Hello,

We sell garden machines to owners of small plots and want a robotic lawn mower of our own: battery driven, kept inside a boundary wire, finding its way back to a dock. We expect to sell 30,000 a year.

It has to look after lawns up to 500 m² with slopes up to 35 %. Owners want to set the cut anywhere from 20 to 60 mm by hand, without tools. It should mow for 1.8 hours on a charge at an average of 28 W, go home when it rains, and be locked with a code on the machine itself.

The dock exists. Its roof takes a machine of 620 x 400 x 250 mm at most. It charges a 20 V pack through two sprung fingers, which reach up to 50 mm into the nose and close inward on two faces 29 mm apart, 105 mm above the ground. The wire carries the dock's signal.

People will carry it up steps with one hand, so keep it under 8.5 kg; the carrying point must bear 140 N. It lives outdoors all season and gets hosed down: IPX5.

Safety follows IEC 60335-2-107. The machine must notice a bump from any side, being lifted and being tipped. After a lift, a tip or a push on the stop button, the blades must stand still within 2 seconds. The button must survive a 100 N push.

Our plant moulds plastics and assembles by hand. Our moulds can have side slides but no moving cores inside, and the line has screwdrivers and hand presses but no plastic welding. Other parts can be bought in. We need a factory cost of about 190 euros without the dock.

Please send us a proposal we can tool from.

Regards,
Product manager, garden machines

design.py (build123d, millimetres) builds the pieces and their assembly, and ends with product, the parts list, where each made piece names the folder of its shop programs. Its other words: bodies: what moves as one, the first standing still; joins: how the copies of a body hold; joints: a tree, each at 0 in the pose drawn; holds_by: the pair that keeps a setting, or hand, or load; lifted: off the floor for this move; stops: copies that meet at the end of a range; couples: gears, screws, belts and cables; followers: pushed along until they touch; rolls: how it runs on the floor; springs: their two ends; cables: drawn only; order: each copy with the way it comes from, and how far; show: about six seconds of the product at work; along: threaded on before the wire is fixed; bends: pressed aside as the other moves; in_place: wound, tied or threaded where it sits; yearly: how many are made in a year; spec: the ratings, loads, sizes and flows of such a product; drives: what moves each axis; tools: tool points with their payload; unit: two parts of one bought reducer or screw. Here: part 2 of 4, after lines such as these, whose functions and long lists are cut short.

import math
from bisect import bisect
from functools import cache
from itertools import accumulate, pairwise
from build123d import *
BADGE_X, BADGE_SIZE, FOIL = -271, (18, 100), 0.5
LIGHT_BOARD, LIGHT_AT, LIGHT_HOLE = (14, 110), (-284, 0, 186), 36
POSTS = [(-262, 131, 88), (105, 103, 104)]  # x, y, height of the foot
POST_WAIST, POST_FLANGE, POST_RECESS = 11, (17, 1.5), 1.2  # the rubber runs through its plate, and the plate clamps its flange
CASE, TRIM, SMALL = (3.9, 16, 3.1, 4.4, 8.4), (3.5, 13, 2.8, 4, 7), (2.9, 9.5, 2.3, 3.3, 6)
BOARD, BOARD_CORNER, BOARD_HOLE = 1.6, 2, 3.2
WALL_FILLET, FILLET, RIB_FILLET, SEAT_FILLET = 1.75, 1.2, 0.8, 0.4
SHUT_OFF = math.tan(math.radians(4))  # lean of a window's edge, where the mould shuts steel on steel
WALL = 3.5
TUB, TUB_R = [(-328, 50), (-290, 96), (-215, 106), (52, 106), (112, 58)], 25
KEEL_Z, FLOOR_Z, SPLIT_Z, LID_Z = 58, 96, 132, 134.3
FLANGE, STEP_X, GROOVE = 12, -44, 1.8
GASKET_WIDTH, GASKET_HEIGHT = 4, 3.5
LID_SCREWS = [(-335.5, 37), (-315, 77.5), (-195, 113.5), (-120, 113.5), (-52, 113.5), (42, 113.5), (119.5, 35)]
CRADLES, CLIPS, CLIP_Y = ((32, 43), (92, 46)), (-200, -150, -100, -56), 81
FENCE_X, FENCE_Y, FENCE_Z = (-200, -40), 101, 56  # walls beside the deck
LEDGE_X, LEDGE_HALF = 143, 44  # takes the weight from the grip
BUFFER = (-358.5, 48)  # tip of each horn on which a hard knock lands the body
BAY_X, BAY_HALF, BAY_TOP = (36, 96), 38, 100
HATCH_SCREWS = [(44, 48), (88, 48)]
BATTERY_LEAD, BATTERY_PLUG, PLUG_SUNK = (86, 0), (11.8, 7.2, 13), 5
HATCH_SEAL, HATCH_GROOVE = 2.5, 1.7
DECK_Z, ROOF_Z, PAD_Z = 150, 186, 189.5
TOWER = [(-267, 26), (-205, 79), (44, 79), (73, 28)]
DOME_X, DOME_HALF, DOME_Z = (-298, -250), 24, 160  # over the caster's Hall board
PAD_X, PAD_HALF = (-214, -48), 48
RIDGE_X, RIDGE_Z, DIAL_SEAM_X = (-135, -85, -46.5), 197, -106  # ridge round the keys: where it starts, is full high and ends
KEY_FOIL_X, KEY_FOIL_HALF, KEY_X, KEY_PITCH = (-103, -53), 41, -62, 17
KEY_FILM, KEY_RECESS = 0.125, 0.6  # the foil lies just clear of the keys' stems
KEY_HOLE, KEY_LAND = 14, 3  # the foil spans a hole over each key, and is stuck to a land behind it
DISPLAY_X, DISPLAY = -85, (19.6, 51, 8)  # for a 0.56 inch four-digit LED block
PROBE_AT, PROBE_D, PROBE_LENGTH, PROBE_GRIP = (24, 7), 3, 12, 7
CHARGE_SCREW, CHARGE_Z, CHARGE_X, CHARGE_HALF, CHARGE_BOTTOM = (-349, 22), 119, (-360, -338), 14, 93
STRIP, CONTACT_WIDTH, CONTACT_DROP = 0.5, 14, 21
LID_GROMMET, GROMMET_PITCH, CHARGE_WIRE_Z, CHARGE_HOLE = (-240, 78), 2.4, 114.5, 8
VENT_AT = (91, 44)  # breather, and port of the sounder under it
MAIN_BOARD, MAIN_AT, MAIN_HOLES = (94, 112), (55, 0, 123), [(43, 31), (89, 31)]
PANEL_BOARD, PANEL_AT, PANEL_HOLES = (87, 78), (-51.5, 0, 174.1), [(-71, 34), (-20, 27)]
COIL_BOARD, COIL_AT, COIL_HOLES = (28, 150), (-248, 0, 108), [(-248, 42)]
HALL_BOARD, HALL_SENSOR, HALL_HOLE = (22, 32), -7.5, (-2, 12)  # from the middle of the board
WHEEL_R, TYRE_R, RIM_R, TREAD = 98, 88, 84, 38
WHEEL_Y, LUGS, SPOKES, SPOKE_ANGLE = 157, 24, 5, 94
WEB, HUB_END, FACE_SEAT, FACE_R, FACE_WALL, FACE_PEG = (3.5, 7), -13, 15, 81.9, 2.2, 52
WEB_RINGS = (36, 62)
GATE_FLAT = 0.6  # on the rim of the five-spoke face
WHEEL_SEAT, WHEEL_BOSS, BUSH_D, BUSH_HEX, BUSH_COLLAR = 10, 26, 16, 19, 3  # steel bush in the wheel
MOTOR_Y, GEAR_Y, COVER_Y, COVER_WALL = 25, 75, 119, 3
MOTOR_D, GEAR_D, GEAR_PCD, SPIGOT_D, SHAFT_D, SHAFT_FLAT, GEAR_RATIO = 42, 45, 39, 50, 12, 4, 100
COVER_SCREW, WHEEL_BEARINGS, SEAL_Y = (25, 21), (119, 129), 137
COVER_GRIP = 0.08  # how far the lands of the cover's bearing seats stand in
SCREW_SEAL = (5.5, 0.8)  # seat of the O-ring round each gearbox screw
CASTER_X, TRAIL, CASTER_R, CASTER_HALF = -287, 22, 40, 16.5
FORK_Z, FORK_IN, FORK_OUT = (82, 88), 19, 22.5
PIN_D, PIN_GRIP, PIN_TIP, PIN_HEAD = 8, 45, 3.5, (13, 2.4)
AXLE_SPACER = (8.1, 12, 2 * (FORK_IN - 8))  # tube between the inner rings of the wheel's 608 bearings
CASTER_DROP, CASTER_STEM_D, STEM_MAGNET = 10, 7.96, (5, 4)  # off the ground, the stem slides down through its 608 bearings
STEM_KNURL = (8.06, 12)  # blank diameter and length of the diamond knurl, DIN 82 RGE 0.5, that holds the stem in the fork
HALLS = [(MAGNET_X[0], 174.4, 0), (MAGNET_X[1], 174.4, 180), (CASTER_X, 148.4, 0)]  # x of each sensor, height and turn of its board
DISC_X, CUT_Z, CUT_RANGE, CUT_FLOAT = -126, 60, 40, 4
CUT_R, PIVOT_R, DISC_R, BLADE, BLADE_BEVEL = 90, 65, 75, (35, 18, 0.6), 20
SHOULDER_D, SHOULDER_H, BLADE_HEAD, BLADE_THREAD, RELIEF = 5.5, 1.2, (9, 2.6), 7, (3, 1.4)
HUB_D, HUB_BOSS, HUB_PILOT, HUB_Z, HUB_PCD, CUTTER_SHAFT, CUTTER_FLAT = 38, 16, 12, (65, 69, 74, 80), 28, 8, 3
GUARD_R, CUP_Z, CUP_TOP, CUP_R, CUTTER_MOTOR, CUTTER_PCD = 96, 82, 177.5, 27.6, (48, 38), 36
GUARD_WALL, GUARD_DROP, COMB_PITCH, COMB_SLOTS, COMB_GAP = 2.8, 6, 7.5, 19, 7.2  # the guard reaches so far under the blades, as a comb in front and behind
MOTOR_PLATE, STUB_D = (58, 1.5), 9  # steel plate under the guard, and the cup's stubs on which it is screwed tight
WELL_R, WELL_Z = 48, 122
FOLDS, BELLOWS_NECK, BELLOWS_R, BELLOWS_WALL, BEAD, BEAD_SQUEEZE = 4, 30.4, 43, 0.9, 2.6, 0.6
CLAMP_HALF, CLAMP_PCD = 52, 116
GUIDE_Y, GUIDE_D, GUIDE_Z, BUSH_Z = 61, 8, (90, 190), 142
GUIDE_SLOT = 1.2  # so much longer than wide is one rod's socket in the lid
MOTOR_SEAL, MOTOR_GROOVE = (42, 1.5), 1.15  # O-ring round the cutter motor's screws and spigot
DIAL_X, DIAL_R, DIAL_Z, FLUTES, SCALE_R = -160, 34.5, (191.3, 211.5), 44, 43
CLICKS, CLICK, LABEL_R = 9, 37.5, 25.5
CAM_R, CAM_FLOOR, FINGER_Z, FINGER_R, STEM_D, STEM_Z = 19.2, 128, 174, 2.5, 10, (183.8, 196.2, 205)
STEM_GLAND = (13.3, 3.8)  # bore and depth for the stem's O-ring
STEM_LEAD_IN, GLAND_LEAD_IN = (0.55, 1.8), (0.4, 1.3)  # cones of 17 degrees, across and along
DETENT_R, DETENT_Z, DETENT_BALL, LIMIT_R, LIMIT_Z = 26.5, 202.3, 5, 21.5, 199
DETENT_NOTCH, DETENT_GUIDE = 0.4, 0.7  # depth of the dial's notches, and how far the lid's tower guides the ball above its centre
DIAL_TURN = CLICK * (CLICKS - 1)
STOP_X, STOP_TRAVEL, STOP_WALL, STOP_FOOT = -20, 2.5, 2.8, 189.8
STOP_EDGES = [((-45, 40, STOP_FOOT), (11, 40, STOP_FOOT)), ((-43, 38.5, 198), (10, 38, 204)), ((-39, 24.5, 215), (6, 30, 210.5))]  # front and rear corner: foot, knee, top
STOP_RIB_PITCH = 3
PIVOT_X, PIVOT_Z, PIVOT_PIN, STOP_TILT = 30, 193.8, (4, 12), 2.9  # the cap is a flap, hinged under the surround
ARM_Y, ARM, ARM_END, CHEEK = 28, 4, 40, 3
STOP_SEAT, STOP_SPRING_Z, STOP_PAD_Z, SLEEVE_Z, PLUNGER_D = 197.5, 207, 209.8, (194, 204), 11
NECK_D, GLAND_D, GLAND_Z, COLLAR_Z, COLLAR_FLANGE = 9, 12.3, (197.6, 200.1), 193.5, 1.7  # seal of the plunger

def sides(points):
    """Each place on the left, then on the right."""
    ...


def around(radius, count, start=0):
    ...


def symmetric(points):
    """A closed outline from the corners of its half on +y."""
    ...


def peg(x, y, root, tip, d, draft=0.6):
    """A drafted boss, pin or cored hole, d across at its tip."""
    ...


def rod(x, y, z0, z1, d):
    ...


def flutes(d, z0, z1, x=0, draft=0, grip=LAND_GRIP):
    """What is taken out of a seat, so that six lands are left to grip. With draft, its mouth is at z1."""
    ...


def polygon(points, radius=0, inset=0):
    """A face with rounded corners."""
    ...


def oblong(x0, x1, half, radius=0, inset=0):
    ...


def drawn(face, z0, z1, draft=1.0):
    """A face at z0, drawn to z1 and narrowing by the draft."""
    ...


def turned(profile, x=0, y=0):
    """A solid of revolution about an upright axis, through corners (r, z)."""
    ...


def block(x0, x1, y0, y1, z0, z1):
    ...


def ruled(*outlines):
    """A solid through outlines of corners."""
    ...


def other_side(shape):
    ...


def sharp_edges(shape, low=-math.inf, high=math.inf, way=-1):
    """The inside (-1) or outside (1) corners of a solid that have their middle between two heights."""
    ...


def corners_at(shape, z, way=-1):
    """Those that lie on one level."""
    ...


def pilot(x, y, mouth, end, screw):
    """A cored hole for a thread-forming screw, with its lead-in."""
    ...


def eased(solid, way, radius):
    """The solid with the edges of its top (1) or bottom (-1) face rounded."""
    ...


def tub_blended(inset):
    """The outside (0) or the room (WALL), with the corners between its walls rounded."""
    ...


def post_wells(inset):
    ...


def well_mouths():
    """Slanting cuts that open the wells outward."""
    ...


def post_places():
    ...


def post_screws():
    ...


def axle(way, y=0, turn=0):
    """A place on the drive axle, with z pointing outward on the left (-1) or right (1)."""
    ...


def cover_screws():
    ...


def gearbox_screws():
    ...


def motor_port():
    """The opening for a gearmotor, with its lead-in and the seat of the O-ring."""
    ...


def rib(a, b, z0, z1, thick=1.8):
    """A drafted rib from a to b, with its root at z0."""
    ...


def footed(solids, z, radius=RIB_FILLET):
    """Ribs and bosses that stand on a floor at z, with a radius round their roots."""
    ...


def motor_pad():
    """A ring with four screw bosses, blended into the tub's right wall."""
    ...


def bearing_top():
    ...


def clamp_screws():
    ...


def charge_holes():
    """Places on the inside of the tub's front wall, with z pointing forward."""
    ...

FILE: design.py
def make_tub():
    floor, outline = FLOOR_Z + WALL, symmetric(TUB)
    with BuildPart() as tub:
        add(tub_blended(0))
        # flange with the ledge over the grip, the ear for the charging port and two horns, and the wells for the posts
        add(drawn(polygon(outline, TUB_R, -FLANGE), SPLIT_Z, SPLIT_Z - WALL, 2))
        fillet(corners_at(tub.part, SPLIT_Z - WALL), FILLET)
        add([rib((FENCE_X[0], way * FENCE_Y), (FENCE_X[1], way * FENCE_Y), FLOOR_Z + 1, FENCE_Z, 3.2) for way in (-1, 1)])
        fillet([edge for edge in corners_at(tub.part, FLOOR_Z) if edge.length > 10], FILLET)
        add(drawn(oblong(100, LEDGE_X, LEDGE_HALF, 8), SPLIT_Z, SPLIT_Z - WALL, 2))
        add(drawn(oblong(CHARGE_SCREW[0] - 7, -320, CHARGE_SCREW[1] + 7, 6), SPLIT_Z, SPLIT_Z - WALL, 2))
        add([drawn(oblong(BUFFER[0], -315, 5, 3), SPLIT_Z, SPLIT_Z - WALL, 1).moved(Location((0, way * BUFFER[1], 0))) for way in (-1, 1)])
        add(post_wells(0))
        add([peg(x, y, z - 1, z - 14.5, TRIM[4]) for x, y, z in post_screws()])
        add([peg(x, y, SPLIT_Z - 1, SPLIT_Z - 13, CASE[4] - 0.4) for x, y in sides(LID_SCREWS)])
        add([peg(x, y, SPLIT_Z - 1, CHARGE_Z, TRIM[4]) for x, y in sides([CHARGE_SCREW])])
        add([rib((x + dx, y * 0.73), (x + dx, y * 0.89), SPLIT_Z - 1, FLOOR_Z + 2, 2.6) for x, y, _ in sides(POSTS[:1]) for dx in (-10, 10)])
        # pads for the gearmotors
        pad = motor_pad()
        add([pad, other_side(pad)])
        add([tub_blended(WALL), *(eased(well, -1, SEAT_FILLET) for well in post_wells(WALL))], mode=Mode.SUBTRACT)
        add(well_mouths(), mode=Mode.SUBTRACT)
        # groove for the gasket, and the pads on which the lid stops
        for out, within in ((GROOVE, WALL), (-4.2, -3)):
            add(drawn(polygon(outline, TUB_R, out) - polygon(outline, TUB_R, within), SPLIT_Z, LID_Z, 0))
        add([rod(x, y, SPLIT_Z - 1, LID_Z, CASE[4] - 0.8) for x, y in sides(LID_SCREWS)])
        # caster tower, guide bosses, cam pivot, bosses for bellows clamp, boards and hatch, floor ribs
        gussets = [rib((CASTER_X + x * 0.36, y * 0.36), (CASTER_X + x, y), floor - 1, floor + 16) for x, y in around(34, 4, 45)[1:3] + around(30, 2, 90)]
        add(footed([peg(CASTER_X, 0, floor - 1, bearing_top(), 27), *gussets], floor))
        top = BUSH_Z - CUT_RANGE - 0.5
        add([peg(DISC_X, way * GUIDE_Y, floor - 1, z, GUIDE_D + 5) for way in (-1, 1) for z in (top, GUIDE_Z[0] - 2.5)])
        add(peg(DIAL_X, 0, WELL_Z + 2, WELL_Z + WALL + 6, 5.8))
        add([peg(x, y, floor - 1, FLOOR_Z + 13, TRIM[4]) for x, y in clamp_screws()])
        add([peg(x, y, BAY_TOP + 2, MAIN_AT[2], SMALL[4]) for x, y in sides(MAIN_HOLES)])
        add([peg(x, y, floor - 1, COIL_AT[2], SMALL[4]) for x, y in sides(COIL_HOLES)])
        add([peg(x, y, KEEL_Z + 2, KEEL_Z + 13.5, TRIM[4]) for x, y in sides(HATCH_SCREWS)])
        across = [rib((x, -half), (x, half), floor - 1, floor + 8) for x, half in ((-222, 101), (-192, 103.5), (-62, 103.5))]
        add(footed(across + [rib((-222, y), (-62, y), floor - 1, floor + 8) for y in (-76, 76)], floor))
        # cradles under the gearmotors, and fingers that keep the harness against the wall
        for y, d in CRADLES:
            front = max(STEP_X, DISC_X + math.sqrt((GUARD_R + 2) ** 2 - y**2)) + 2
            add([rib((front, way * y), (BAY_X[0] - 2, way * y), KEEL_Z + 2, WHEEL_R - 14, 2.6) - axle(way) * rod(0, 0, 0, COVER_Y, d) for way in (-1, 1)])
        fillet([edge for edge in corners_at(tub.part, KEEL_Z + WALL) if edge.geom_type == GeomType.LINE and edge.length > 10], RIB_FILLET)
        add([rib((x - 4, CLIP_Y), (x + 4, CLIP_Y), floor - 1, SPLIT_Z - 4, 2.6) for x in CLIPS])
        # holes
        add(turned([(0, FLOOR_Z - 1), (11.4, FLOOR_Z - 1), (11.4, FLOOR_Z), (10, FLOOR_Z + 1.5), (9.8, bearing_top() - 1.5), (11.4, bearing_top()), (0, bearing_top())], CASTER_X), mode=Mode.SUBTRACT)
        add([flutes(22, z0, z1, CASTER_X) for z0, z1 in ((FLOOR_Z - 1, FLOOR_Z + 7), (bearing_top() - 7, bearing_top() + 1))], mode=Mode.SUBTRACT)
        add(peg(DISC_X, 0, WELL_Z + WALL + 1, WELL_Z - 1, 2 * CUP_R + 4.4), mode=Mode.SUBTRACT)
        add([turned([(0, GUIDE_Z[0]), (3.96, GUIDE_Z[0]), (3.96, top - 0.8), (4.5, top), (0, top)], DISC_X, way * GUIDE_Y) for way in (-1, 1)], mode=Mode.SUBTRACT)
        add(tub_pilots(), mode=Mode.SUBTRACT)
        add([pilot(x, y, KEEL_Z, KEEL_Z + 11, TRIM) for x, y in sides(HATCH_SCREWS)], mode=Mode.SUBTRACT)
        add([pilot(x, y, CHARGE_Z, CHARGE_Z + 10.8, TRIM) for x, y in sides([CHARGE_SCREW])], mode=Mode.SUBTRACT)
        add([pilot(x, y, FLOOR_Z, FLOOR_Z + 10.5, TRIM) for x, y in clamp_screws()], mode=Mode.SUBTRACT)
        add([place * hole for place in post_places() for hole in (rod(0, -14, -5, 1, 5), peg(0, 0, 1, -POST_RECESS, POST_FLANGE[0] + 2))], mode=Mode.SUBTRACT)
        add([peg(x, y, BAY_TOP - 1, MAIN_AT[2] - 12, 2.8) for x, y in sides(MAIN_HOLES)], mode=Mode.SUBTRACT)
        add([rod(*BATTERY_LEAD, BAY_TOP - 1, BAY_TOP + 5, 16), *(place * rod(0, 0, -1, WALL + 1, CHARGE_HOLE) for place in charge_holes())], mode=Mode.SUBTRACT)
        for way in (-1, 1):
            add([axle(way) * hole for hole in (motor_port(), *(pilot(x, y, COVER_Y, COVER_Y - 13.6, CASE) for x, y in cover_screws()))], mode=Mode.SUBTRACT)
    return tub.part


def tub_pilots():
    """The screw holes that are cored from above."""
    return ([pilot(x, y, LID_Z, LID_Z - 13.4, CASE) for x, y in sides(LID_SCREWS)] + [pilot(x, y, z, z - 12.3, TRIM) for x, y, z in post_screws()]
            + [pilot(x, y, MAIN_AT[2], MAIN_AT[2] - 9.5, SMALL) for x, y in sides(MAIN_HOLES)] + [pilot(x, y, COIL_AT[2], FLOOR_Z + WALL, SMALL) for x, y in sides(COIL_HOLES)])


def make_gasket():
    """Closed-cell EPDM sponge, soft enough not to bow the lid between its screws; the pads leave it 34% squeezed."""
    with BuildPart() as gasket:
        add(drawn(polygon(symmetric(TUB), TUB_R, GROOVE - GASKET_WIDTH) - polygon(symmetric(TUB), TUB_R, GROOVE), 0, GASKET_HEIGHT, 0))
    return gasket.part


def pad_outline(inset, end=PAD_X[1]):
    face = oblong(PAD_X[0] + inset, end - inset, PAD_HALF - inset)
    face = face.fillet_2d(38 - inset, face.vertices().group_by(Axis.X)[0])
    return face.fillet_2d(12 - inset, face.vertices().group_by(Axis.X)[-1])


def lid_body(inset):
    """The outside of the lid, or its room at that depth."""
    with BuildPart() as body:
        add(eased(drawn(polygon(symmetric(TUB), TUB_R, inset), LID_Z, DECK_Z - inset, 3), 1, 6 - inset))
        add(eased(drawn(polygon(symmetric(TOWER), 20, inset), LID_Z + 5, ROOF_Z - inset, 3), 1, 5 - inset))
        add(eased(drawn(oblong(*DOME_X, DOME_HALF, 8, inset), LID_Z + 6, DOME_Z - inset, 3), 1, 5 - inset))
        add(drawn(pad_outline(inset * 0.6), ROOF_Z - inset - 0.5, PAD_Z - inset, 30))
        add(peg(STOP_X, 0, ROOF_Z - inset - 1, STOP_SEAT - inset, 2 * (14 - inset), 2))
    return body.part


def d_shape(d, flat):
    """A round section with a flat on +x."""
    return (Face(Wire.make_circle(d / 2)) - oblong(flat, d, d)).face()


def limit_lug(inner, root, tip, turn=0):
    """A cored sector. The dial has one and the lid one, and they share what the dial's turn leaves of a circle."""
    half = (360 - DIAL_TURN) / 4
    corners = [Vector(r, 0).rotate(Axis.Z, way * half) for r, way in ((inner, -1), (LIMIT_R, -1), (LIMIT_R, 0), (LIMIT_R, 1), (inner, 1))]
    way = math.copysign(1, tip - root)
    return (drawn(polygon(corners, inset=-0.08), root, tip, 0.6) - peg(LIMIT_R - 5, 0, tip + way, root + way, 3.8)).rotate(Axis.Z, turn * 2 * half)


def key_places():
    return [(KEY_X, KEY_PITCH * (k - 1.5)) for k in range(4)]


def display_outline(extra):
    return oblong(DISPLAY_X - DISPLAY[0] / 2, DISPLAY_X + DISPLAY[0] / 2, DISPLAY[1] / 2, 1, -extra)


def lid_pockets():
    """What the outer half of the mould sinks into the lid."""
    ticks = [Location((DIAL_X, 0, 0), 180 - CLICK * k) * block(DIAL_R + 1.5, DIAL_R + 6, -0.6, 0.6, PAD_Z + 1, PAD_Z + 3) for k in range(CLICKS)]
    foil = drawn(oblong(*KEY_FOIL_X, KEY_FOIL_HALF, 6, -0.3), PAD_Z - KEY_RECESS, PAD_Z + 1, 0)
    return [*ticks, foil, drawn(display_outline(2.7), PAD_Z - KEY_RECESS - 1, PAD_Z, 0), peg(DIAL_X - DETENT_R, 0, DETENT_Z + 1, PAD_Z, DETENT_BALL + 0.1, 0.5)]


def key_ridge():
    """Round three sides of the keys; it fades into the pad toward the dial."""
    start, full, end = RIDGE_X
    slope = ruled(*([(start, y, ROOF_Z - 2), (end + 1, y, ROOF_Z - 2), (end + 1, y, RIDGE_Z + 1), (full, y, RIDGE_Z), (start, y, PAD_Z - 0.6)] for y in (-60, 60)))
    ridge = eased(drawn(oblong(start - 20, end, PAD_HALF + 0.5, 12), ROOF_Z - 1, RIDGE_Z, 3), 1, 1.5) & slope
    return ridge - drawn(oblong(start - 20, KEY_FOIL_X[1], KEY_FOIL_HALF, 6, 0.3), PAD_Z - 3, RIDGE_Z + 2, -18)


def ridge_cores(grow=0):
    """Hollow the sides of the ridge from below."""
    y = PAD_HALF - 3.5
    return [rib((DIAL_SEAM_X + 6 - grow, way * y), (KEY_FOIL_X[1] - 1 + grow, way * y), ROOF_Z - WALL - 1, PAD_Z + 1.5 + grow, 2 + 2 * grow) for way in (-1, 1)]


def hall_places():
    return [Location((x, 0, z), turn) * Location((-HALL_SENSOR, 0, 0)) for x, z, turn in HALLS]


def hall_screws():
    return [tuple((place * Location(hole)).position) for place in hall_places() for hole in sides([HALL_HOLE])]


def pivot(way, y=0):
    """A place on the stop button's hinge, with z pointing outward on the left (-1) or right (1)."""
    return Location((PIVOT_X, way * (ARM_Y + y), PIVOT_Z), (-90 * way, 0, 0))


def hinge_blocks():
    """Two cheeks for each arm of the stop button, and between them the pad on which its tail rests."""
    out = (ARM + CHEEK) / 2 + 0.3
    outline = ruled(*([(PIVOT_X - 6, y, ROOF_Z - 2), (ARM_END + 2, y, ROOF_Z - 2), (ARM_END + 1.5, y, PIVOT_Z - 2), (PIVOT_X + 3, y, PIVOT_Z + 5), (PIVOT_X - 3, y, PIVOT_Z + 5),
                       (PIVOT_X - 5.5, y, PIVOT_Z + 2)] for y in (-50, 50)))
    cheeks = [rib((PIVOT_X - 8, y), (ARM_END + 4, y), ROOF_Z - 1, PIVOT_Z + 6, CHEEK) & outline for way in (-1, 1) for y in (way * ARM_Y - out, way * ARM_Y + out)]
    return cheeks + [rib((ARM_END - 1.5, way * ARM_Y - out), (ARM_END - 1.5, way * ARM_Y + out), ROOF_Z - 1, STOP_FOOT, 2.6) for way in (-1, 1)]


def guide_socket(y, slot):
    """Takes the top of a guide rod. The right one is round and locates the lid; the left one is a slot along the line of the rods, and only keeps it from turning."""
    mouth = CUP_TOP + CUT_FLOAT
    profile = [(4.6, CUP_TOP), (4.6, mouth), (4.1, mouth + 0.5), (4.03, GUIDE_Z[1] + 0.5)]
    if not slot:
        return turned([(0, profile[0][1]), *profile, (0, profile[-1][1])], DISC_X, y)
    with BuildPart(mode=Mode.PRIVATE) as socket:
        for r, z in profile:
            with BuildSketch(Plane((DISC_X, y, z))):
                SlotCenterToCenter(slot, 2 * r, rotation=90)
        loft(ruled=True)
    return socket.part


def make_lid():
    outline, under = symmetric(TUB), ROOF_Z - WALL
    board_top = PANEL_AT[2] + BOARD
    with BuildPart() as lid:
        add(lid_body(0))
        add(drawn(polygon(outline, TUB_R, -FLANGE - 2), LID_Z, LID_Z + WALL, 2))
        fillet(sharp_edges(lid.part, high=ROOF_Z - 1), WALL_FILLET)
        add(drawn(polygon(outline, TUB_R, -FLANGE - 2) - polygon(outline, TUB_R, -FLANGE + 0.4), SPLIT_Z + 0.3, LID_Z, 0))
        # seam round the dial's plate, ridge round the keys, and fingers that keep the leads against the wall
        add(drawn(pad_outline(3.6, DIAL_SEAM_X + 3.6) - pad_outline(4.4, DIAL_SEAM_X + 3.6), PAD_Z - 0.4, PAD_Z + 1, 0), mode=Mode.SUBTRACT)
        fillet(corners_at(lid.part, ROOF_Z).sort_by_distance((STOP_X, 0, ROOF_Z))[0], FILLET)
        add(footed([key_ridge()], ROOF_Z, FILLET))
        add(lid_body(WALL).fuse(*ridge_cores()), mode=Mode.SUBTRACT)
        add([rib((x + 6, CLIP_Y), (x + 14, CLIP_Y), DECK_Z - 2, LID_Z + 0.5, 2.2) for x in CLIPS[:3]])
        # scale ring, bush for the dial's stem, detent tower and limit lug
        # the ring steps down under the dial's rim, which carries the scar of its gate
        add(turned([(DIAL_R - 3, PAD_Z - 1), (SCALE_R + 0.8, PAD_Z - 1), (SCALE_R - 1.5, PAD_Z + 1.5), (DIAL_R + 0.4, PAD_Z + 1.5), (DIAL_R, PAD_Z + 0.7), (DIAL_R - 2.3, PAD_Z + 0.7)], DIAL_X))
        add(turned([(DIAL_R - 1.5, under + 3), (SCALE_R - 0.5, under + 3), (SCALE_R - 2.8, under + 5), (DIAL_R - 0.5, under + 5)], DIAL_X), mode=Mode.SUBTRACT)
        add([peg(DIAL_X, 0, PAD_Z - 1, STEM_Z[1] - 0.2, STEM_D + 7), peg(DIAL_X, 0, PAD_Z - 1, STEM_Z[0] + 0.2, STEM_D + 6)])
        add(peg(DIAL_X - DETENT_R, 0, PAD_Z - 1, DETENT_Z + DETENT_GUIDE, DETENT_BALL + 3.4))
        add(Location((DIAL_X, 0, 0)) * limit_lug(8.2, PAD_Z - 1, LIMIT_Z + 1.5, 1))
        # sleeve and hinge of the stop button, sockets for the guide rods, bosses for boards and rain probes
        add(peg(STOP_X, 0, STOP_SEAT - 1, SLEEVE_Z[1], PLUNGER_D + 4.6))
        add(hinge_blocks())
        add([peg(DISC_X, way * GUIDE_Y, under + 1, z, GUIDE_D + 5) for way in (-1, 1) for z in (CUP_TOP + CUT_FLOAT, GUIDE_Z[1] + 3)])
        add([peg(x, y, (PAD_Z if x < PAD_X[1] else ROOF_Z) - 2, board_top, SMALL[4]) for x, y in sides(PANEL_HOLES)])
        add([peg(x, y, z + BOARD + 7.5, z + BOARD, SMALL[4]) for x, y, z in hall_screws()])
        add([peg(x, y, under + 1, ROOF_Z - PROBE_GRIP, PROBE_D + 4) for x, y in sides([PROBE_AT])])
        # holes
        top, gland = STEM_Z[1] - 0.2, STEM_GLAND[0] / 2
        add(turned([(0, STEM_Z[0] - 1), (5.6, STEM_Z[0] - 1), (5.6, STEM_Z[0] + 0.2), (5.24, STEM_Z[0] + 0.6), (5.15, top - STEM_GLAND[1]), (gland, top - STEM_GLAND[1]),
                    (gland, top - GLAND_LEAD_IN[1]), (gland + GLAND_LEAD_IN[0], top), (0, top)], DIAL_X), mode=Mode.SUBTRACT)
        add(peg(STOP_X, 0, SLEEVE_Z[1] + 1, GLAND_Z[1] - 1, PLUNGER_D + 0.35), mode=Mode.SUBTRACT)
        add([pivot(way) * rod(0, 0, -8, 8, PIVOT_PIN[0] - 0.08) for way in (-1, 1)], mode=Mode.SUBTRACT)
        r = GLAND_D / 2
        add(turned([(0, SLEEVE_Z[0] - 1), (r + 0.4, SLEEVE_Z[0] - 1), (r + 0.4, SLEEVE_Z[0]), (r + 0.03, SLEEVE_Z[0] + 0.6), (r - 0.02, GLAND_Z[1] + 0.3), (0, GLAND_Z[1] + 0.3)], STOP_X), mode=Mode.SUBTRACT)
        add([guide_socket(GUIDE_Y, 0), guide_socket(-GUIDE_Y, GUIDE_SLOT)], mode=Mode.SUBTRACT)
        add([pilot(x, y, board_top, board_top + 8.4, SMALL) for x, y in sides(PANEL_HOLES)], mode=Mode.SUBTRACT)
        add([pilot(x, y, z + BOARD, z + BOARD + 8.4, SMALL) for x, y, z in hall_screws()], mode=Mode.SUBTRACT)
        add([rod(x, y, ROOF_Z - 9, ROOF_Z + 1, PROBE_D + 0.15) for x, y in sides([PROBE_AT])], mode=Mode.SUBTRACT)
        add([rod(KEY_FOIL_X[1] - KEY_LAND - KEY_HOLE / 2, y, PAD_Z - 5, PAD_Z + 1, KEY_HOLE) for _, y in key_places()], mode=Mode.SUBTRACT)
        add(drawn(display_outline(0), PAD_Z - 5, PAD_Z + 1, 0), mode=Mode.SUBTRACT)
        add([rod(x, y, LID_Z - 0.5, LID_Z + 5, CASE[3]) for x, y in sides(LID_SCREWS)], mode=Mode.SUBTRACT)
        add([rod(*LID_GROMMET, DECK_Z - 5, DECK_Z + 1, 10), rod(*VENT_AT, DECK_Z - 5, DECK_Z + 1, 5)], mode=Mode.SUBTRACT)
        for pocket in lid_pockets():
            add(pocket, mode=Mode.SUBTRACT)
    return lid.part


def make_key_foil():
    with BuildPart() as foil:
        with BuildSketch():
            add(oblong(*KEY_FOIL_X, KEY_FOIL_HALF, 6))
            add(display_outline(0), mode=Mode.SUBTRACT)
        extrude(amount=KEY_FILM)
    return foil.part


def make_display_window():
    with BuildPart() as pane:
        with BuildSketch():
            RectangleRounded(DISPLAY[0] + 5, DISPLAY[1] + 5, 3.5)
        extrude(amount=1)
    return pane.part


def make_rain_probe():
    """Sealed in with adhesive; its M3 end takes a ring terminal and a nut."""
    with BuildPart() as probe:
        r = PROBE_D / 2
        add(turned([(0, -PROBE_LENGTH), (r - 0.3, -PROBE_LENGTH), (r, 0.5 - PROBE_LENGTH), (r, 0), (2.6, 0), (2.6, 1), (2, 1.6), (0, 1.6)]))
    return probe.part


def seal_outline(play):
    return oblong(*BAY_X, BAY_HALF, 4, -4.6 - play) - oblong(*BAY_X, BAY_HALF, 4, -1.2 + play)


def make_hatch():
    with BuildPart() as hatch:
        add(drawn(oblong(BAY_X[0] - 8, BAY_X[1] + 8, HATCH_SCREWS[0][1] + 6, 10), 0, -WALL, 3))
        add([rib((x, -BAY_HALF + 8), (x, BAY_HALF - 8), -WALL + 1, -WALL - 3) for x in (56, 66, 76)])
        add(drawn(seal_outline(0.5), -HATCH_GROOVE, 1, 0), mode=Mode.SUBTRACT)
        with Locations(*sides(HATCH_SCREWS)):
            Hole(TRIM[3] / 2)
    return hatch.part


def make_hatch_seal():
    """Closed-cell EPDM, soft enough not to bow the hatch between its screws."""
    with BuildPart() as seal:
        add(drawn(seal_outline(0), 0, HATCH_SEAL, 0))
    return seal.part


def make_battery_pad():
    with BuildPart() as pad:
        with BuildSketch():
            RectangleRounded(32, 60, 3)
        extrude(amount=6)
    return pad.part


def port_body(inset):
    return eased(drawn(oblong(*CHARGE_X, CHARGE_HALF, 4, inset), CHARGE_Z, CHARGE_BOTTOM + inset), -1, 3 - inset * 0.9)


def make_charging_port():
    """Hollow block behind the nose window, with a contact on each flank."""
    with BuildPart() as port:
        add(port_body(0))
        add(drawn(oblong(CHARGE_X[0] + 3, CHARGE_X[1] - 3, CHARGE_SCREW[1] + 6, 4), CHARGE_Z, CHARGE_Z - 2.4, 2))
        add(port_body(2.4), mode=Mode.SUBTRACT)
        with Locations(*[(x, y, CHARGE_Z) for x, y in sides([CHARGE_SCREW])]):
            Hole(TRIM[3] / 2, 5)
    return port.part


def contact_reach():
    """From the screw to the inside of the contact's leg."""
    return CHARGE_SCREW[1] - CHARGE_HALF - STRIP


def make_contact():
    """An angle of strip: the foot lies on z = 0 round its screw, the leg rises at -x."""
    reach = contact_reach()
    with BuildPart() as contact:
        with BuildSketch(Plane.XZ):
            with BuildLine():
                FilletPolyline((6, STRIP / 2), (-reach - STRIP / 2, STRIP / 2), (-reach - STRIP / 2, CONTACT_DROP), radius=1.5 * STRIP)
                offset(amount=STRIP / 2, kind=Kind.INTERSECTION)
            make_face()
        extrude(amount=CONTACT_WIDTH / 2, both=True)
        add(block(-20, 6, -10, 10, -1, CONTACT_DROP), mode=Mode.INTERSECT)
        fillet(contact.edges().filter_by(Axis.Z).group_by(Axis.X)[-1] + contact.edges().filter_by(Axis.X).group_by(Axis.Z)[-1], 1.5)
        Hole(TRIM[3] / 2)
    return contact.part


def bare_board(size, at, holes):
    with BuildPart() as board:
        with BuildSketch():
            RectangleRounded(*size, BOARD_CORNER)
            with Locations(*[(x - at[0], y) for x, y in sides(holes)]):
                Circle(BOARD_HOLE / 2, mode=Mode.SUBTRACT)
        extrude(amount=BOARD)
    return board.part


def make_main_board():
    return bare_board(MAIN_BOARD, MAIN_AT, MAIN_HOLES)


def make_panel_board():
    return bare_board(PANEL_BOARD, PANEL_AT, PANEL_HOLES)


def make_coil_board():
    return bare_board(COIL_BOARD, COIL_AT, COIL_HOLES)


def make_hall_board():
    return bare_board(HALL_BOARD, (0, 0), [HALL_HOLE])


def make_light_board():
    return bare_board(LIGHT_BOARD, LIGHT_AT, [(LIGHT_AT[0], LIGHT_HOLE)])


# ================================================================ drive wheels
def make_motor_cover():
    """Carries the gearmotor and the wheel's two 6001 bearings and lip seal, in PBT, whose seats don't swell in the wet; z = 0 lies on the tub's pad."""
    inner, outer = (y - COVER_Y for y in WHEEL_BEARINGS)
    end, r = SEAL_Y - COVER_Y + 5.5, SPIGOT_D / 2
    with BuildPart() as cover:
        with BuildSketch():
            RectangleRounded(2 * COVER_SCREW[0] + 11, SPIGOT_D + 9, 7)
        extrude(amount=COVER_WALL, taper=2)
        add(peg(0, 0, 1, end, 32.3, 0.65))
        add(turned([(GEAR_D / 2 + 0.1, 1), (r, 1), (r, -3), (r - 0.1, -7.4), (r - 0.6, -8), (GEAR_D / 2 + 0.6, -8), (GEAR_D / 2 + 0.2, -7.4), (GEAR_D / 2 + 0.1, 0)]))
        inside, outside = corners_at(cover.part, 0).sort_by(SortBy.RADIUS)
        fillet(outside, FILLET)
        fillet(inside, RIB_FILLET)
        add([ruled(*([Vector(x, y, z).rotate(Axis.Z, angle) for x, y in ((15, -t), (tip, -t), (tip, t), (15, t))] for z, tip, t in ((2, 28, 1), (end - 4, 17.5, 0.8)))) for angle in range(0, 360, 90)])
        fillet([edge for edge in sharp_edges(cover.part) if edge.length > 5], FILLET)
        add([peg(x, y, COVER_WALL + 3, COVER_WALL, 5.9) for x, y in gearbox_screws()], mode=Mode.SUBTRACT)
        add(turned([(0, -0.1), (14.4, -0.1), (14.4, 0), (12.6, 2), (12.6, inner + 8), (12.5, outer), (12.5, outer + 6), (14.03, outer + 8), (14.085, end - 0.5), (14.5, end), (0, end)]), mode=Mode.SUBTRACT)
        add([flutes(28, inner - 0.1, inner + 8, grip=COVER_GRIP), flutes(28, outer, outer + 8, draft=0.55, grip=COVER_GRIP)], mode=Mode.SUBTRACT)
        add([rod(x, y, -1, 5, CASE[3]) for x, y in cover_screws()] + [rod(x, y, -1, 4, 3.3) for x, y in gearbox_screws()], mode=Mode.SUBTRACT)
        add([rod(x, y, -0.1, SCREW_SEAL[1], SCREW_SEAL[0]) for x, y in gearbox_screws()], mode=Mode.SUBTRACT)
    return cover.part


def rim_outside():
    return [(RIM_R - 0.3, -TREAD / 2), (RIM_R, WEB[0]), (RIM_R - 0.25, TREAD / 2)]

def rim_slots(reach, top):
    """The mould forms each catch for the face through one of these, and a screwdriver pushes the face off through them."""
    low, lean = -TREAD / 2 - 1, lambda z: (TREAD / 2 - 1 - z) * SHUT_OFF
    wedge = ruled(*([(x, -y, z), (90, -y, z), (90, y, z), (x, y, z)] for z in (low, top) for x, y in [(77.5 - lean(z), 7.5 + lean(z))]))
    slot = wedge & peg(0, 0, low, top, 2 * reach, 0.55)
    return [slot.rotate(Axis.Z, 360 * k / SPOKES) for k in range(SPOKES)]


def bush_hexagon():
    return polygon(around(BUSH_HEX / math.sqrt(3), 6), 1.5)


def bush_outside():
    """A hexagon between two round collars: the wheel's plastic locks it both ways."""
    return rod(0, 0, HUB_END, WEB[1], BUSH_D) + drawn(bush_hexagon(), HUB_END + BUSH_COLLAR, WEB[1] - BUSH_COLLAR, 0)


def bush_bore():
    return drawn(d_shape(WHEEL_SEAT + 0.08, SHAFT_FLAT + 0.04), HUB_END - 10, WEB[1] + 10, 0)


def make_wheel_bush():
    """Takes the torque from the shaft's flat; the nut clamps it against the shaft's shoulder."""
    with BuildPart() as bush:
        add(bush_outside())
        add(bush_bore(), mode=Mode.SUBTRACT)
    return bush.part


def make_wheel():
    half, (under, over), held = TREAD / 2, WEB, FACE_SEAT + FACE_WALL
    catch = turned([(FACE_R + 0.1, held), (FACE_R + 0.6, held), (FACE_R + 0.6, half), (FACE_R, half), (FACE_R - 0.45, half - 0.5), (FACE_R - 0.45, half - 1)]) & block(0, 90, -7.4, 7.4, 0, half)
    with BuildPart() as wheel:
        add(turned([(0, HUB_END), (WHEEL_BOSS / 2, HUB_END), (WHEEL_BOSS / 2 + 0.2, under), (80.3, under), (80.7, -half), *rim_outside(), (FACE_R + 0.14, half), (FACE_R + 0.1, FACE_SEAT),
                    (80.5, FACE_SEAT), (80.3, over), (0, over)]))
        fillet(corners_at(wheel.part, over), WALL_FILLET)
        add([rib((x / 9, y / 9), (x, y), under + 1, HUB_END + 1, 2.2) for x, y in around(81.5, 2 * SPOKES, 18)])
        add([turned([(r - 1.3, under + 1), (r + 1.3, under + 1), (r + 1.1, HUB_END + 1), (r - 1.1, HUB_END + 1)]) for r in WEB_RINGS])
        fillet(sharp_edges(wheel.part, HUB_END + 2, over), FILLET)
        add(rim_slots(FACE_R + 0.15, held), mode=Mode.SUBTRACT)
        add([catch.rotate(Axis.Z, 360 * k / SPOKES) for k in range(SPOKES)])
        add([peg(x, y, over - 1, over + 1.5, 7.4) for x, y in around(FACE_PEG, SPOKES)])
        add([rod(x, y, 0, over + 3, 4.3) for x, y in around(FACE_PEG, SPOKES)], mode=Mode.SUBTRACT)
        add(bush_outside(), mode=Mode.SUBTRACT)
    return wheel.part


def make_tyre():
    """Tread with two staggered rows of lugs, moulded over the wheel."""
    half = TREAD / 2
    with BuildPart() as tyre:
        add(turned([*rim_outside()[::-1], (TYRE_R - 1, -half), (TYRE_R - 0.4, 0.6 - half), (TYRE_R, 0), (TYRE_R - 0.4, half - 0.6), (TYRE_R - 1, half)]))
        for way in (-1, 1):
            lug = ruled(*([(r, -root, 0), (r, root, 0), (r - 0.2, tip, way * reach), (r - 0.2, -tip, way * reach)]
                          for r, root, tip, reach in ((TYRE_R - 1.5, 3.3, 2.8, half - 0.3), (WHEEL_R, 1.3, 1, half - 2.5))))
            add([lug.rotate(Axis.Z, 360 / LUGS * (k + (way < 0) / 2)) for k in range(LUGS)])
    return tyre.part


def face_body(inset):
    """The five-spoke face as a solid, or what lies that far under it."""
    grow, floor = inset * 0.6, FACE_SEAT - inset
    spoke = lambda wide: [Vector(x, y).rotate(Axis.Z, 360 * k / SPOKES) for k in range(SPOKES) for x, y in
                          ((21 + wide, -8.8 - wide), (77, -3.2 - wide), (77, 3.2 + wide), (21 + wide, 8.8 + wide))]
    pocket = polygon([(27, 13), (65, 9), (62, 25), (25, 36), (20.7, 21.7)], 3.2, -grow)
    with BuildPart() as body:
        add(ruled([p + Vector(0, 0, floor - 1) for p in spoke(3.2 - grow)], [p + Vector(0, 0, 22 - inset) for p in spoke(-0.6 - grow)]))
        add(turned([(0, 5), (76, 5), (76, 18.8 - inset), (24, 21 - inset), (0, 21 - inset)]), mode=Mode.INTERSECT)
        add(turned([(0, 5), (FACE_R + inset, 5), (FACE_R + inset, FACE_SEAT + FACE_WALL - inset), (79.8 - grow, FACE_SEAT + FACE_WALL - inset), (78.6 - grow, 19.6 - inset),
                    (74.4 + grow, 19.6 - inset), (71 + grow, floor), (0, floor)]))
        add([drawn(pocket, floor + 0.5, floor - 3.5, 30).rotate(Axis.Z, 360 * k / SPOKES) for k in range(SPOKES)], mode=Mode.SUBTRACT)
    return body.part


def make_wheel_face():
    """A small flat on its rim, midway between two catches, keeps the scar of the gate off the wheel."""
    with BuildPart() as face:
        add(face_body(0))
        add(face_body(FACE_WALL), mode=Mode.SUBTRACT)
        add(block(-RIM_R, GATE_FLAT - FACE_R, -20, 20, 0, TREAD), mode=Mode.SUBTRACT)
        add([peg(x, y, 18.6, WEB[0] + 1, 3.9) for x, y in around(FACE_PEG, SPOKES)])
    return face.part


# ================================================================ caster
def make_fork():
    """Origin on the ground under the stem."""
    (low, high), r = FORK_Z, 10
    with BuildPart() as fork:
        with BuildSketch(Plane.XZ):
            with BuildLine():
                bottom = CenterArc((TRAIL, CASTER_R), r, 205, 152)
                Polyline(bottom @ 1, (TRAIL + r + 2, high), (-15, high), (-14.5, low - 3), bottom @ 0)
            make_face()
        extrude(amount=30, both=True)
        lean = lambda z: (z - CASTER_R) * math.tan(math.radians(0.6))
        section = lambda y, way, top: [(way * (y + sign * lean(z)), z) for sign in [1 if y == FORK_OUT else -1] for z in ((20, top) if way > 0 else (top, 20))]
        for y, top, mode in ((FORK_OUT, high, Mode.INTERSECT), (FORK_IN, high - 3.6, Mode.SUBTRACT)):
            add(ruled(*([(x, *p) for p in section(y, 1, top) + section(y, -1, top)] for x in (-30, 50))), mode=mode)
        add([peg(0, 0, high - 1, FLOOR_Z - 1, 15), peg(0, 0, high, FLOOR_Z, 12), peg(0, 0, high - 1, low, 15)])
        add([rib((x / 4, y / 4), (x, y), high - 1, high + 4, 2) for x, y in ((26, 12), (26, -12), (0, 20), (0, -20))])
        # the stem's knurl is pressed in hot; the axle is tight, and its head and clip keep it in
        add(rod(0, 0, low - 1, FLOOR_Z + 1, STEM_KNURL[0] - 0.08), mode=Mode.SUBTRACT)
        add(Location((TRAIL, 0, CASTER_R), (90, 0, 0)) * rod(0, 0, -30, 30, PIN_D - 0.08), mode=Mode.SUBTRACT)
    return fork.part


def make_caster_wheel():
    """Crowned tread on a middle web, with a seat for a 608 bearing at each side. The web's eye holds the spacer in line until the axle is in."""
    seat, half, eye = FORK_IN - 1, CASTER_HALF, AXLE_SPACER[1] / 2 + 0.25
    with BuildPart() as wheel:
        with BuildSketch(Plane.XZ):
            with BuildLine():
                Polyline((eye, 0), (eye + 0.3, 0.6), (9.8, 0.6), (10, seat - 2), (11.4, seat - 0.5), (13.6, seat - 0.5), (13.9, 1.6), (CASTER_R - 4.2, 1.6),
                         (CASTER_R - 4, half), (CASTER_R - 2.2, half))
                ThreePointArc((CASTER_R - 2.2, half), (CASTER_R - 0.62, half / 2), (CASTER_R, 0))
                Line((CASTER_R, 0), (eye, 0))
            make_face()
        revolve(axis=Axis.Z)
        add([rib((x / 2.9, y / 2.9), (x, y), 0, 11) for x, y in around(CASTER_R - 3, 6)])
        add(flutes(22, seat - 7, seat), mode=Mode.SUBTRACT)
        mirror(about=Plane.XY)
    return wheel.part


def headed_pin(d, grip):
    """With a groove for a DIN 6799 clip 7."""
    r, (head, height), end = d / 2, PIN_HEAD, grip + PIN_TIP
    return turned([(0, -height), (head / 2 - 0.5, -height), (head / 2, 0.5 - height), (head / 2, 0), (r, 0), (r, grip), (3.5, grip), (3.5, grip + 0.95),
                   (r, grip + 0.95), (r, end - 0.8), (r - 0.5, end), (0, end)])


def make_caster_pin():
    """The axle, ground to k5 for its 608 bearings."""
    with BuildPart() as pin:
        add(headed_pin(PIN_D, PIN_GRIP))
    return pin.part


def magnet_seat():
    """Height of the pocket's floor over the stem's head."""
    return PIN_GRIP + CASTER_DROP + PIN_TIP - STEM_MAGNET[1] / 2


def make_caster_stem():
    """Knurled in the fork; greased, and a sliding fit in its 608 bearings; its end carries the magnet of the lift sensor."""
    with BuildPart() as stem:
        add(headed_pin(CASTER_STEM_D, PIN_GRIP + CASTER_DROP))
        add(rod(0, 0, 0, STEM_KNURL[1], STEM_KNURL[0]))
        add(rod(0, 0, magnet_seat(), magnet_seat() + STEM_MAGNET[1], STEM_MAGNET[0] + 0.1), mode=Mode.SUBTRACT)
    return stem.part


# ================================================================ cutter
def cup_radius(z, wall=0):
    return CUP_R - wall + (z - CUP_Z) * math.tan(math.radians(0.9))


def carrier_room(wall):
    return turned([(0, CUP_Z + 1.6 + wall), (cup_radius(CUP_Z + 4, wall), CUP_Z + 1.6 + wall), (cup_radius(CUP_TOP + 1, wall), CUP_TOP + 1), (0, CUP_TOP + 1)])


def carrier_notches():
    """Room for the cam in front, and for the motor's lead behind."""
    low, high = WELL_Z - 2, CUP_TOP + 1
    lean, r = (high - low) * SHUT_OFF, cup_radius(low) + 0.5
    wedge = ruled(*([(-40, -half, z), (back, -half, z), (back, half, z), (-40, half, z)] for z, back, half in ((low, -12.6 - lean, 27.8 - lean), (high, -12.6, 27.8))))
    return [wedge & turned([(0, low), (r, low), (r + lean, high), (0, high)]), drawn(oblong(20, 31, 6), CUP_TOP + 1, CUP_TOP - 11, 3).rotate(Axis.Z, 50)]


def motor_screws():
    return around(CUTTER_PCD / 2, 4, 45)


def make_carrier():
    """Motor cup that slides on two greased rods; its finger rests on the cam. Four stubs reach through the guard and take the pull of the motor's screws.
    It is of PBT, which keeps the pitch of its two bushes in damp air."""
    plate, finger = CUP_TOP - 3, DIAL_X - DISC_X
    with BuildPart() as carrier:
        add(turned([(0, CUP_Z), (23.5, CUP_Z), (23.5, CUP_Z + 1.6), (CUP_R, CUP_Z + 1.6), (cup_radius(CUP_TOP), CUP_TOP), (0, CUP_TOP)]))
        add(drawn(polygon([(-11, -20), (-9, -GUIDE_Y - 9), (9, -GUIDE_Y - 9), (11, -20), (11, 20), (9, GUIDE_Y + 9), (-9, GUIDE_Y + 9), (-11, 20)], 6), CUP_TOP, plate, 2))
        add(drawn(polygon([(finger - 4, -39), (-5, -44), (-5, -29), (finger - 4, -29)], 2), CUP_TOP, plate, 2))
        add([peg(x, y, CUP_Z + 1, CUP_Z - GUARD_WALL, STUB_D) for x, y in motor_screws()])
        add(rib((finger - 2, -34), (0, -38), plate + 1, plate - 7, 2.6))
        for way in (-1, 1):
            add([peg(0, way * GUIDE_Y, plate + 1, BUSH_Z, GUIDE_D + 5), rib((0, way * 27), (0, way * (GUIDE_Y - 5)), plate + 1, plate - 8, 2.6)])
        fillet([edge for edge in sharp_edges(carrier.part, plate - 6, plate + 0.1) if edge.length > 4], RIB_FILLET)
        with BuildSketch(Plane.XZ.offset(15.5)):
            with Locations((finger, FINGER_Z)):
                Circle(FINGER_R)
            Polygon((finger - FINGER_R, FINGER_Z), (finger + FINGER_R, FINGER_Z), (finger + FINGER_R + 0.1, CUP_TOP), (finger - FINGER_R - 0.1, CUP_TOP), align=None)
        extrude(amount=19)
        add(eased(carrier_room(2.6), -1, 1), mode=Mode.SUBTRACT)
        add(carrier_notches(), mode=Mode.SUBTRACT)
        (bore, cord), face = MOTOR_SEAL, CUP_Z + 4.2
        add(turned([(r, z) for z, way in ((face - MOTOR_GROOVE, 1), (face + 1, -1)) for r in (bore / 2 - 0.1, bore / 2 + cord + 0.5)[::way]]), mode=Mode.SUBTRACT)
        add([turned([(0, BUSH_Z - 1), (4.6, BUSH_Z - 1), (4.6, BUSH_Z), (4.1, BUSH_Z + 0.5), (4.1, CUP_TOP + 1), (0, CUP_TOP + 1)], 0, way * GUIDE_Y) for way in (-1, 1)], mode=Mode.SUBTRACT)
        add([rod(0, 0, CUP_Z - 1, CUP_Z + 6, 20.2), *(rod(x, y, CUP_Z - 4, CUP_Z + 6, 4.4) for x, y in motor_screws())], mode=Mode.SUBTRACT)
    return carrier.part


def guard_line(inset):
    """The guard's upper face from the middle out, or its lower one."""
    return [(0, CUP_Z - inset), (34 - inset * 0.15, CUP_Z - inset), (56 - inset * 0.15, 76 - inset), (GUARD_R - 8 - inset * 0.4, 76 - inset), (GUARD_R - 1 - inset, 70 - inset * 0.4), (GUARD_R - inset, CUT_Z + 2)]


def make_guard():
    """Travels with the deck. Its skirt surrounds the blades and is the skid that lifts the deck; the comb lets the grass through, and no finger."""
    rim, low, inner = CUT_Z + 2, CUT_Z - GUARD_DROP, GUARD_R - GUARD_WALL
    slot = ruled(*([(inner - 2, -half, z), (GUARD_R + 1, -half, z), (GUARD_R + 1, half, z), (inner - 2, half, z)] for z, half in ((low - 1, COMB_GAP / 2 + 0.6), (rim, COMB_GAP / 2))))
    with BuildPart() as guard:
        add(turned([*guard_line(0), (GUARD_R - 0.7, low), (inner + 0.2, low), *guard_line(GUARD_WALL)[::-1]]))
        add([slot.rotate(Axis.Z, end + COMB_PITCH * (k - COMB_SLOTS // 2)) for end in (0, 180) for k in range(COMB_SLOTS)], mode=Mode.SUBTRACT)
        add([rib((x * 0.54, y * 0.54), (x, y), 75.9, 78.5) for x, y in around(GUARD_R - 11, 8)])
        with Locations((0, 0, CUP_Z)):
            Hole(HUB_BOSS / 2 + 1.5, 5)
            with Locations(*motor_screws()):
                Hole(STUB_D / 2 + 0.2, 5)
    return guard.part


def make_motor_plate():
    """Backs the guard out to the foot of the bellows."""
    with BuildPart() as plate:
        with BuildSketch():
            Circle(MOTOR_PLATE[0] / 2)
            Circle(HUB_BOSS / 2 + 1.5, mode=Mode.SUBTRACT)
            with Locations(*motor_screws()):
                Circle(2.2, mode=Mode.SUBTRACT)
        extrude(amount=MOTOR_PLATE[1])
    return plate.part


def bellows_wall(share):
    """Corners up the folds, at a share of the way from the inside of the wall to its outside."""
    low, pitch = CUP_Z + 2, (WELL_Z - BEAD - CUP_Z - 2) / FOLDS
    neck, crest, a, b = BELLOWS_NECK + BELLOWS_WALL * share, BELLOWS_R - BELLOWS_WALL * (1 - share), 0.7 + BELLOWS_WALL * (1 - share), 0.7 + BELLOWS_WALL * share
    return [(r, low + pitch * k + z) for k in range(FOLDS) for r, z in ((neck, a), (crest, pitch / 2 - b), (crest, pitch / 2 + b), (neck, pitch - a))]


def make_bellows():
    """40 Shore A: drawn out fully it pulls 1.3 N against the deck's 7. Its foot is squeezed between guard and cup, and the bead of its flange between clamp and tub."""
    neck, under, rim = BELLOWS_NECK + BELLOWS_WALL, WELL_Z - BEAD, WELL_R - 1
    flange = [(neck, under), (rim, under), (rim, WELL_Z), (rim - 3, WELL_Z), (rim - 4, WELL_Z - 1), (BELLOWS_NECK, WELL_Z - 1)]
    with BuildPart() as bellows:
        add(turned([(23.8, CUP_Z), (neck, CUP_Z), *bellows_wall(1), *flange, *bellows_wall(0)[::-1], (BELLOWS_NECK - 1, CUP_Z + 2), (23.8, CUP_Z + 2)]))
    return bellows.part


def make_bellows_clamp():
    """A sleeve that slips over the folds and lines the well. Screwed home against the tub's floor, it squeezes the bead by 23%."""
    top, bore = WELL_Z - BEAD + BEAD_SQUEEZE, BELLOWS_R + 1.4
    with BuildPart() as clamp:
        add(drawn(oblong(-CLAMP_HALF, CLAMP_HALF, CLAMP_HALF, 12), FLOOR_Z, FLOOR_Z - WALL, 2))
        add(peg(0, 0, FLOOR_Z - 1, top, 2 * WELL_R - 1, 1.4))
        fillet(corners_at(clamp.part, FLOOR_Z), WALL_FILLET)
        add(turned([(0, FLOOR_Z - WALL), (bore + 2, FLOOR_Z - WALL), (bore + 0.6, FLOOR_Z - WALL + 1.4), (bore, top), (0, top)]), mode=Mode.SUBTRACT)
        with Locations(*[(x - DISC_X, y, FLOOR_Z) for x, y in clamp_screws()]):
            Hole(TRIM[3] / 2, 5)
    return clamp.part


def hub_holes():
    return around(HUB_PCD / 2, 3, 60)


def make_hub():
    """z = 0 is the face on which the disc lies."""
    tip, face, back, top = (z - HUB_Z[1] for z in HUB_Z)
    with BuildPart() as hub:
        add(turned([(0, tip), (HUB_PILOT / 2 - 0.5, tip), (HUB_PILOT / 2, tip + 0.5), (HUB_PILOT / 2, face), (HUB_D / 2 - 0.5, face), (HUB_D / 2, face + 0.5), (HUB_D / 2, back - 0.5),
                    (HUB_D / 2 - 0.5, back), (HUB_BOSS / 2, back), (HUB_BOSS / 2, top - 0.5), (HUB_BOSS / 2 - 0.5, top), (0, top)]))
        add(drawn(d_shape(CUTTER_SHAFT + 0.04, CUTTER_FLAT + 0.02), tip - 1, top + 1, 0), mode=Mode.SUBTRACT)
        with Locations(*[(x, y, back) for x, y in hub_holes()]):
            Hole(2, back)
    return hub.part


def disc_line(inset):
    return [(0, HUB_Z[1] - inset), (22 - inset * 0.15, HUB_Z[1] - inset), (38 - inset * 0.15, CUT_Z + 5 - inset), (DISC_R, CUT_Z + 5 - inset)]


def make_disc():
    pad = CUT_Z + SHOULDER_H
    with BuildPart() as disc:
        add(turned(disc_line(0) + disc_line(3)[::-1]))
        add(turned([(DISC_R - 2.2, CUT_Z + 4), (DISC_R, CUT_Z + 4), (DISC_R, CUT_Z + 5), (DISC_R - 0.2, CUT_Z + 8), (DISC_R - 2, CUT_Z + 8)]))
        add([rib((x * 0.45, y * 0.45), (x, y), CUT_Z + 4.6, CUT_Z + 7.6) for x, y in around(DISC_R - 1, 6)])
        for x, y in around(PIVOT_R, 3):
            add([peg(x, y, CUT_Z + 3, CUT_Z + 10.5, 10), rod(x, y, pad, CUT_Z + 3, 10)])
            add(rod(x, y, pad - 1, CUT_Z + 12, 5), mode=Mode.SUBTRACT)
        with Locations((0, 0, HUB_Z[1])):
            Hole(HUB_PILOT / 2 + 0.1, 5)
            with Locations(*hub_holes()):
                Hole(2.2, 5)
    return disc.part


def blade_ends():
    tip = CUT_R - PIVOT_R
    return tip - BLADE[0], tip


def make_blade():
    """Double-edged; the origin is its pivot."""
    (tail, tip), (_, width, thick) = blade_ends(), BLADE
    bevel = thick / math.tan(math.radians(BLADE_BEVEL))
    with BuildPart() as blade:
        with BuildSketch(Plane.YZ.offset(tail)):
            Polygon((-width / 2, 0), (width / 2, 0), (width / 2 - bevel, thick), (bevel - width / 2, thick), align=None)
        extrude(amount=tip - tail)
        Hole(SHOULDER_D / 2 + 0.15)
    return blade.part


def make_blade_screw():
    """M4 shoulder screw; z = 0 is the face on which the blade lies."""
    (head, height), end = BLADE_HEAD, SHOULDER_H + BLADE_THREAD
    with BuildPart() as screw:
        add(turned([(0, -height), (head / 2 - 0.9, -height), (head / 2, 0.9 - height), (head / 2, 0), (SHOULDER_D / 2, 0), (SHOULDER_D / 2, SHOULDER_H),
                    (RELIEF[0] / 2, SHOULDER_H), (RELIEF[0] / 2, SHOULDER_H + RELIEF[1]), (2, SHOULDER_H + RELIEF[1]), (2, end), (0, end)]))
        with BuildSketch(Plane.XY.offset(-height)):
            RegularPolygon(1.5, 6, major_radius=False)
        extrude(amount=2, mode=Mode.SUBTRACT)
    return screw.part


# ================================================================ height adjustment and controls
def cam_height(angle):
    """Top of the ramp, at an angle past the finger's place at the 60 mm setting."""
    slope = CUT_RANGE / math.radians(DIAL_TURN) / (CAM_R - 1.1)
    return FINGER_Z - FINGER_R * math.hypot(1, slope) - CUT_RANGE * angle / DIAL_TURN


def make_cam():
    """A helical ramp on a floor, and the stem that the dial turns. The greased O-ring rides up a cone onto its land."""
    floor, (shoulder, neck, top), foot = CAM_FLOOR + 2.4, STEM_Z, WELL_Z + WALL
    cone = [(STEM_D / 2, neck), (STEM_D / 2 - STEM_LEAD_IN[0], neck + STEM_LEAD_IN[1])]

    def section(angle):
        low, high = CAM_FLOOR + 1, cam_height(angle)
        wide, lean = 1.1 + (high - low) * 0.012, (high - low) * 0.02
        turn = 270 + angle - math.degrees(lean / CAM_R)
        root, toe, sole = min(floor + 0.1, high - FILLET - 0.2), CAM_R - wide - 2, CAM_FLOOR + 0.2
        corners = [(r, (z - low) * 0.02, z) for r, z in ((CAM_R - wide, root), (toe, root - 0.35), (toe, sole), (CAM_R + wide, sole), (CAM_R + 1.1, high), (CAM_R - 1.1, high))]
        face = Face(Wire.make_polygon(corners))
        return face.fillet_2d(FILLET, face.vertices().sort_by_distance(corners[0])[:1]).outer_wire().rotate(Axis.Z, turn)

    with BuildPart() as cam:
        add(turned([(3.4, foot), (5.6, foot), (5.7, CAM_FLOOR), (CAM_R + 2.3, CAM_FLOOR), (CAM_R + 2.2, floor), (6.9, floor), (6.3, shoulder), (STEM_D / 2 + 0.12, shoulder), *cone,
                    (1.3, cone[1][1]), (1.35, neck - 2), (2.4, neck - 4), (3.05, foot + 0.5)]))
        fillet(sharp_edges(cam.part, foot + 1, floor + 1), FILLET)
        add(drawn(d_shape(STEM_D - 1, 3.4), neck - 0.5, top, 0.6))
        add(pilot(0, 0, top, neck - 1, TRIM), mode=Mode.SUBTRACT)
        add(Solid.make_loft([section(angle) for angle in range(-14, int(DIAL_TURN) + 9, 14)]))
    return cam.part


def pointer(play):
    return polygon([(-LABEL_R + 3.5, 0), (-7, -7), (-7, 7)], 1, -play)


def dial_flutes():
    low, high = DIAL_Z
    flute = ruled(*([(r - 0.9, -0.45, z), (r + 1, -2.1, z), (r + 1, 2.1, z), (r - 0.9, 0.45, z)] for r, z in ((DIAL_R, low - 1), (DIAL_R - 1.1, high + 1))))
    return [flute.rotate(Axis.Z, 360 * k / FLUTES) for k in range(FLUTES)]


def make_dial():
    (low, high), (_, neck, top) = DIAL_Z, STEM_Z
    under, ring_z, cone = high - 2.9, DETENT_Z + DETENT_BALL / 2 - DETENT_NOTCH, neck + STEM_LEAD_IN[1] + 0.2
    with BuildPart() as dial:
        add(turned([(DIAL_R - 2.9, low), (DIAL_R, low), (DIAL_R - 0.9, high - 3.2), (DIAL_R - 4, high), (LABEL_R + 0.3, high), (LABEL_R + 0.3, high - FOIL), (3.8, high - FOIL),
                    (3.7, top + 2.4), (2, top + 2.4), (2, top), (0, top), (0, neck), (7, neck), (7.2, under), (DETENT_R - 1.3, under), (DETENT_R - 1.1, ring_z),
                    (DETENT_R + 1.1, ring_z), (DETENT_R + 1.3, under), (DIAL_R - 5.2, under), (DIAL_R - 3.7, under - 1.5)]))
        add(drawn(d_shape(STEM_D - 0.9, 3.45), neck - 0.5, top, 0.6), mode=Mode.SUBTRACT)
        add(turned([(0, neck), (STEM_D / 2 + 0.2, neck), (STEM_D / 2 + 0.2 - STEM_LEAD_IN[0], cone), (0, cone)]), mode=Mode.SUBTRACT)
        add(dial_flutes(), mode=Mode.SUBTRACT)
        add(limit_lug(6.5, under + 1, LIMIT_Z - 1.5))
        add(drawn(pointer(0), high - 1, high + 0.2, 0))
        notch = Solid.make_cylinder(DETENT_BALL / 2 + 0.1, 4, Plane((DETENT_R - 2, 0, DETENT_Z - 0.1), z_dir=(1, 0, 0)))
        add([notch.rotate(Axis.Z, 180 + CLICK * k) for k in range(CLICKS)], mode=Mode.SUBTRACT)
    return dial.part


def make_dial_label():
    """Covers the dial's screw."""
    with BuildPart() as label:
        with BuildSketch():
            Circle(LABEL_R)
            add(pointer(0.2), mode=Mode.SUBTRACT)
        extrude(amount=FOIL)
    return label.part


def stop_body(inset):
    rows = []
    for k, ((x0, y0, z0), (x1, y1, z1)) in enumerate(STOP_EDGES):
        side, drop = inset * (1, 1, 0.6)[k], inset * (0, 0.35, 1)[k]
        rows.append([(x - STOP_X, y, z - drop) for x, y, z in ((x0 + side, side - y0, z0), (x1 - side, side - y1, z1), (x1 - side, y1 - side, z1), (x0 + side, y0 - side, z0))])
    return ruled(*rows)


def stop_grooves():
    """Upright ones in the front, and fine diagonal ones in the top."""
    (x0, _, z0), (x1, front, z1), (x2, rear, z2) = STOP_EDGES[1][0], *STOP_EDGES[2]
    slope = (x1 - x0) / (z1 - z0)
    upright = [ruled(*([(x - STOP_X + deep, y + side, z) for deep, side in ((-2, -1.8), (cut, -0.7), (cut, 0.7), (-2, 1.8))] for z, cut in ((z0 + 0.5, 0.7), (z1 + 1, 1)) for x in [x0 + slope * (z - z0)]))
               for y in range(-20, 21, 5)]
    top = Plane((x1 - STOP_X, 0, z1), x_dir=(x2 - x1, 0, z2 - z1), z_dir=(z1 - z2, 0, x2 - x1))
    field = drawn(polygon(symmetric([(0, front), (x2 - x1, rear)]), inset=3), -1, 1, 0)
    lines = [ruled(*([(x + k * STOP_RIB_PITCH * math.sqrt(2) + side, x, z) for side, z in ((-0.4, -0.3), (0.4, -0.3), (1.2, 0.5), (-1.2, 0.5))] for x in (-rear, rear))) for k in range(-3, 16)]
    return upright + [top * (line & field) for line in lines]
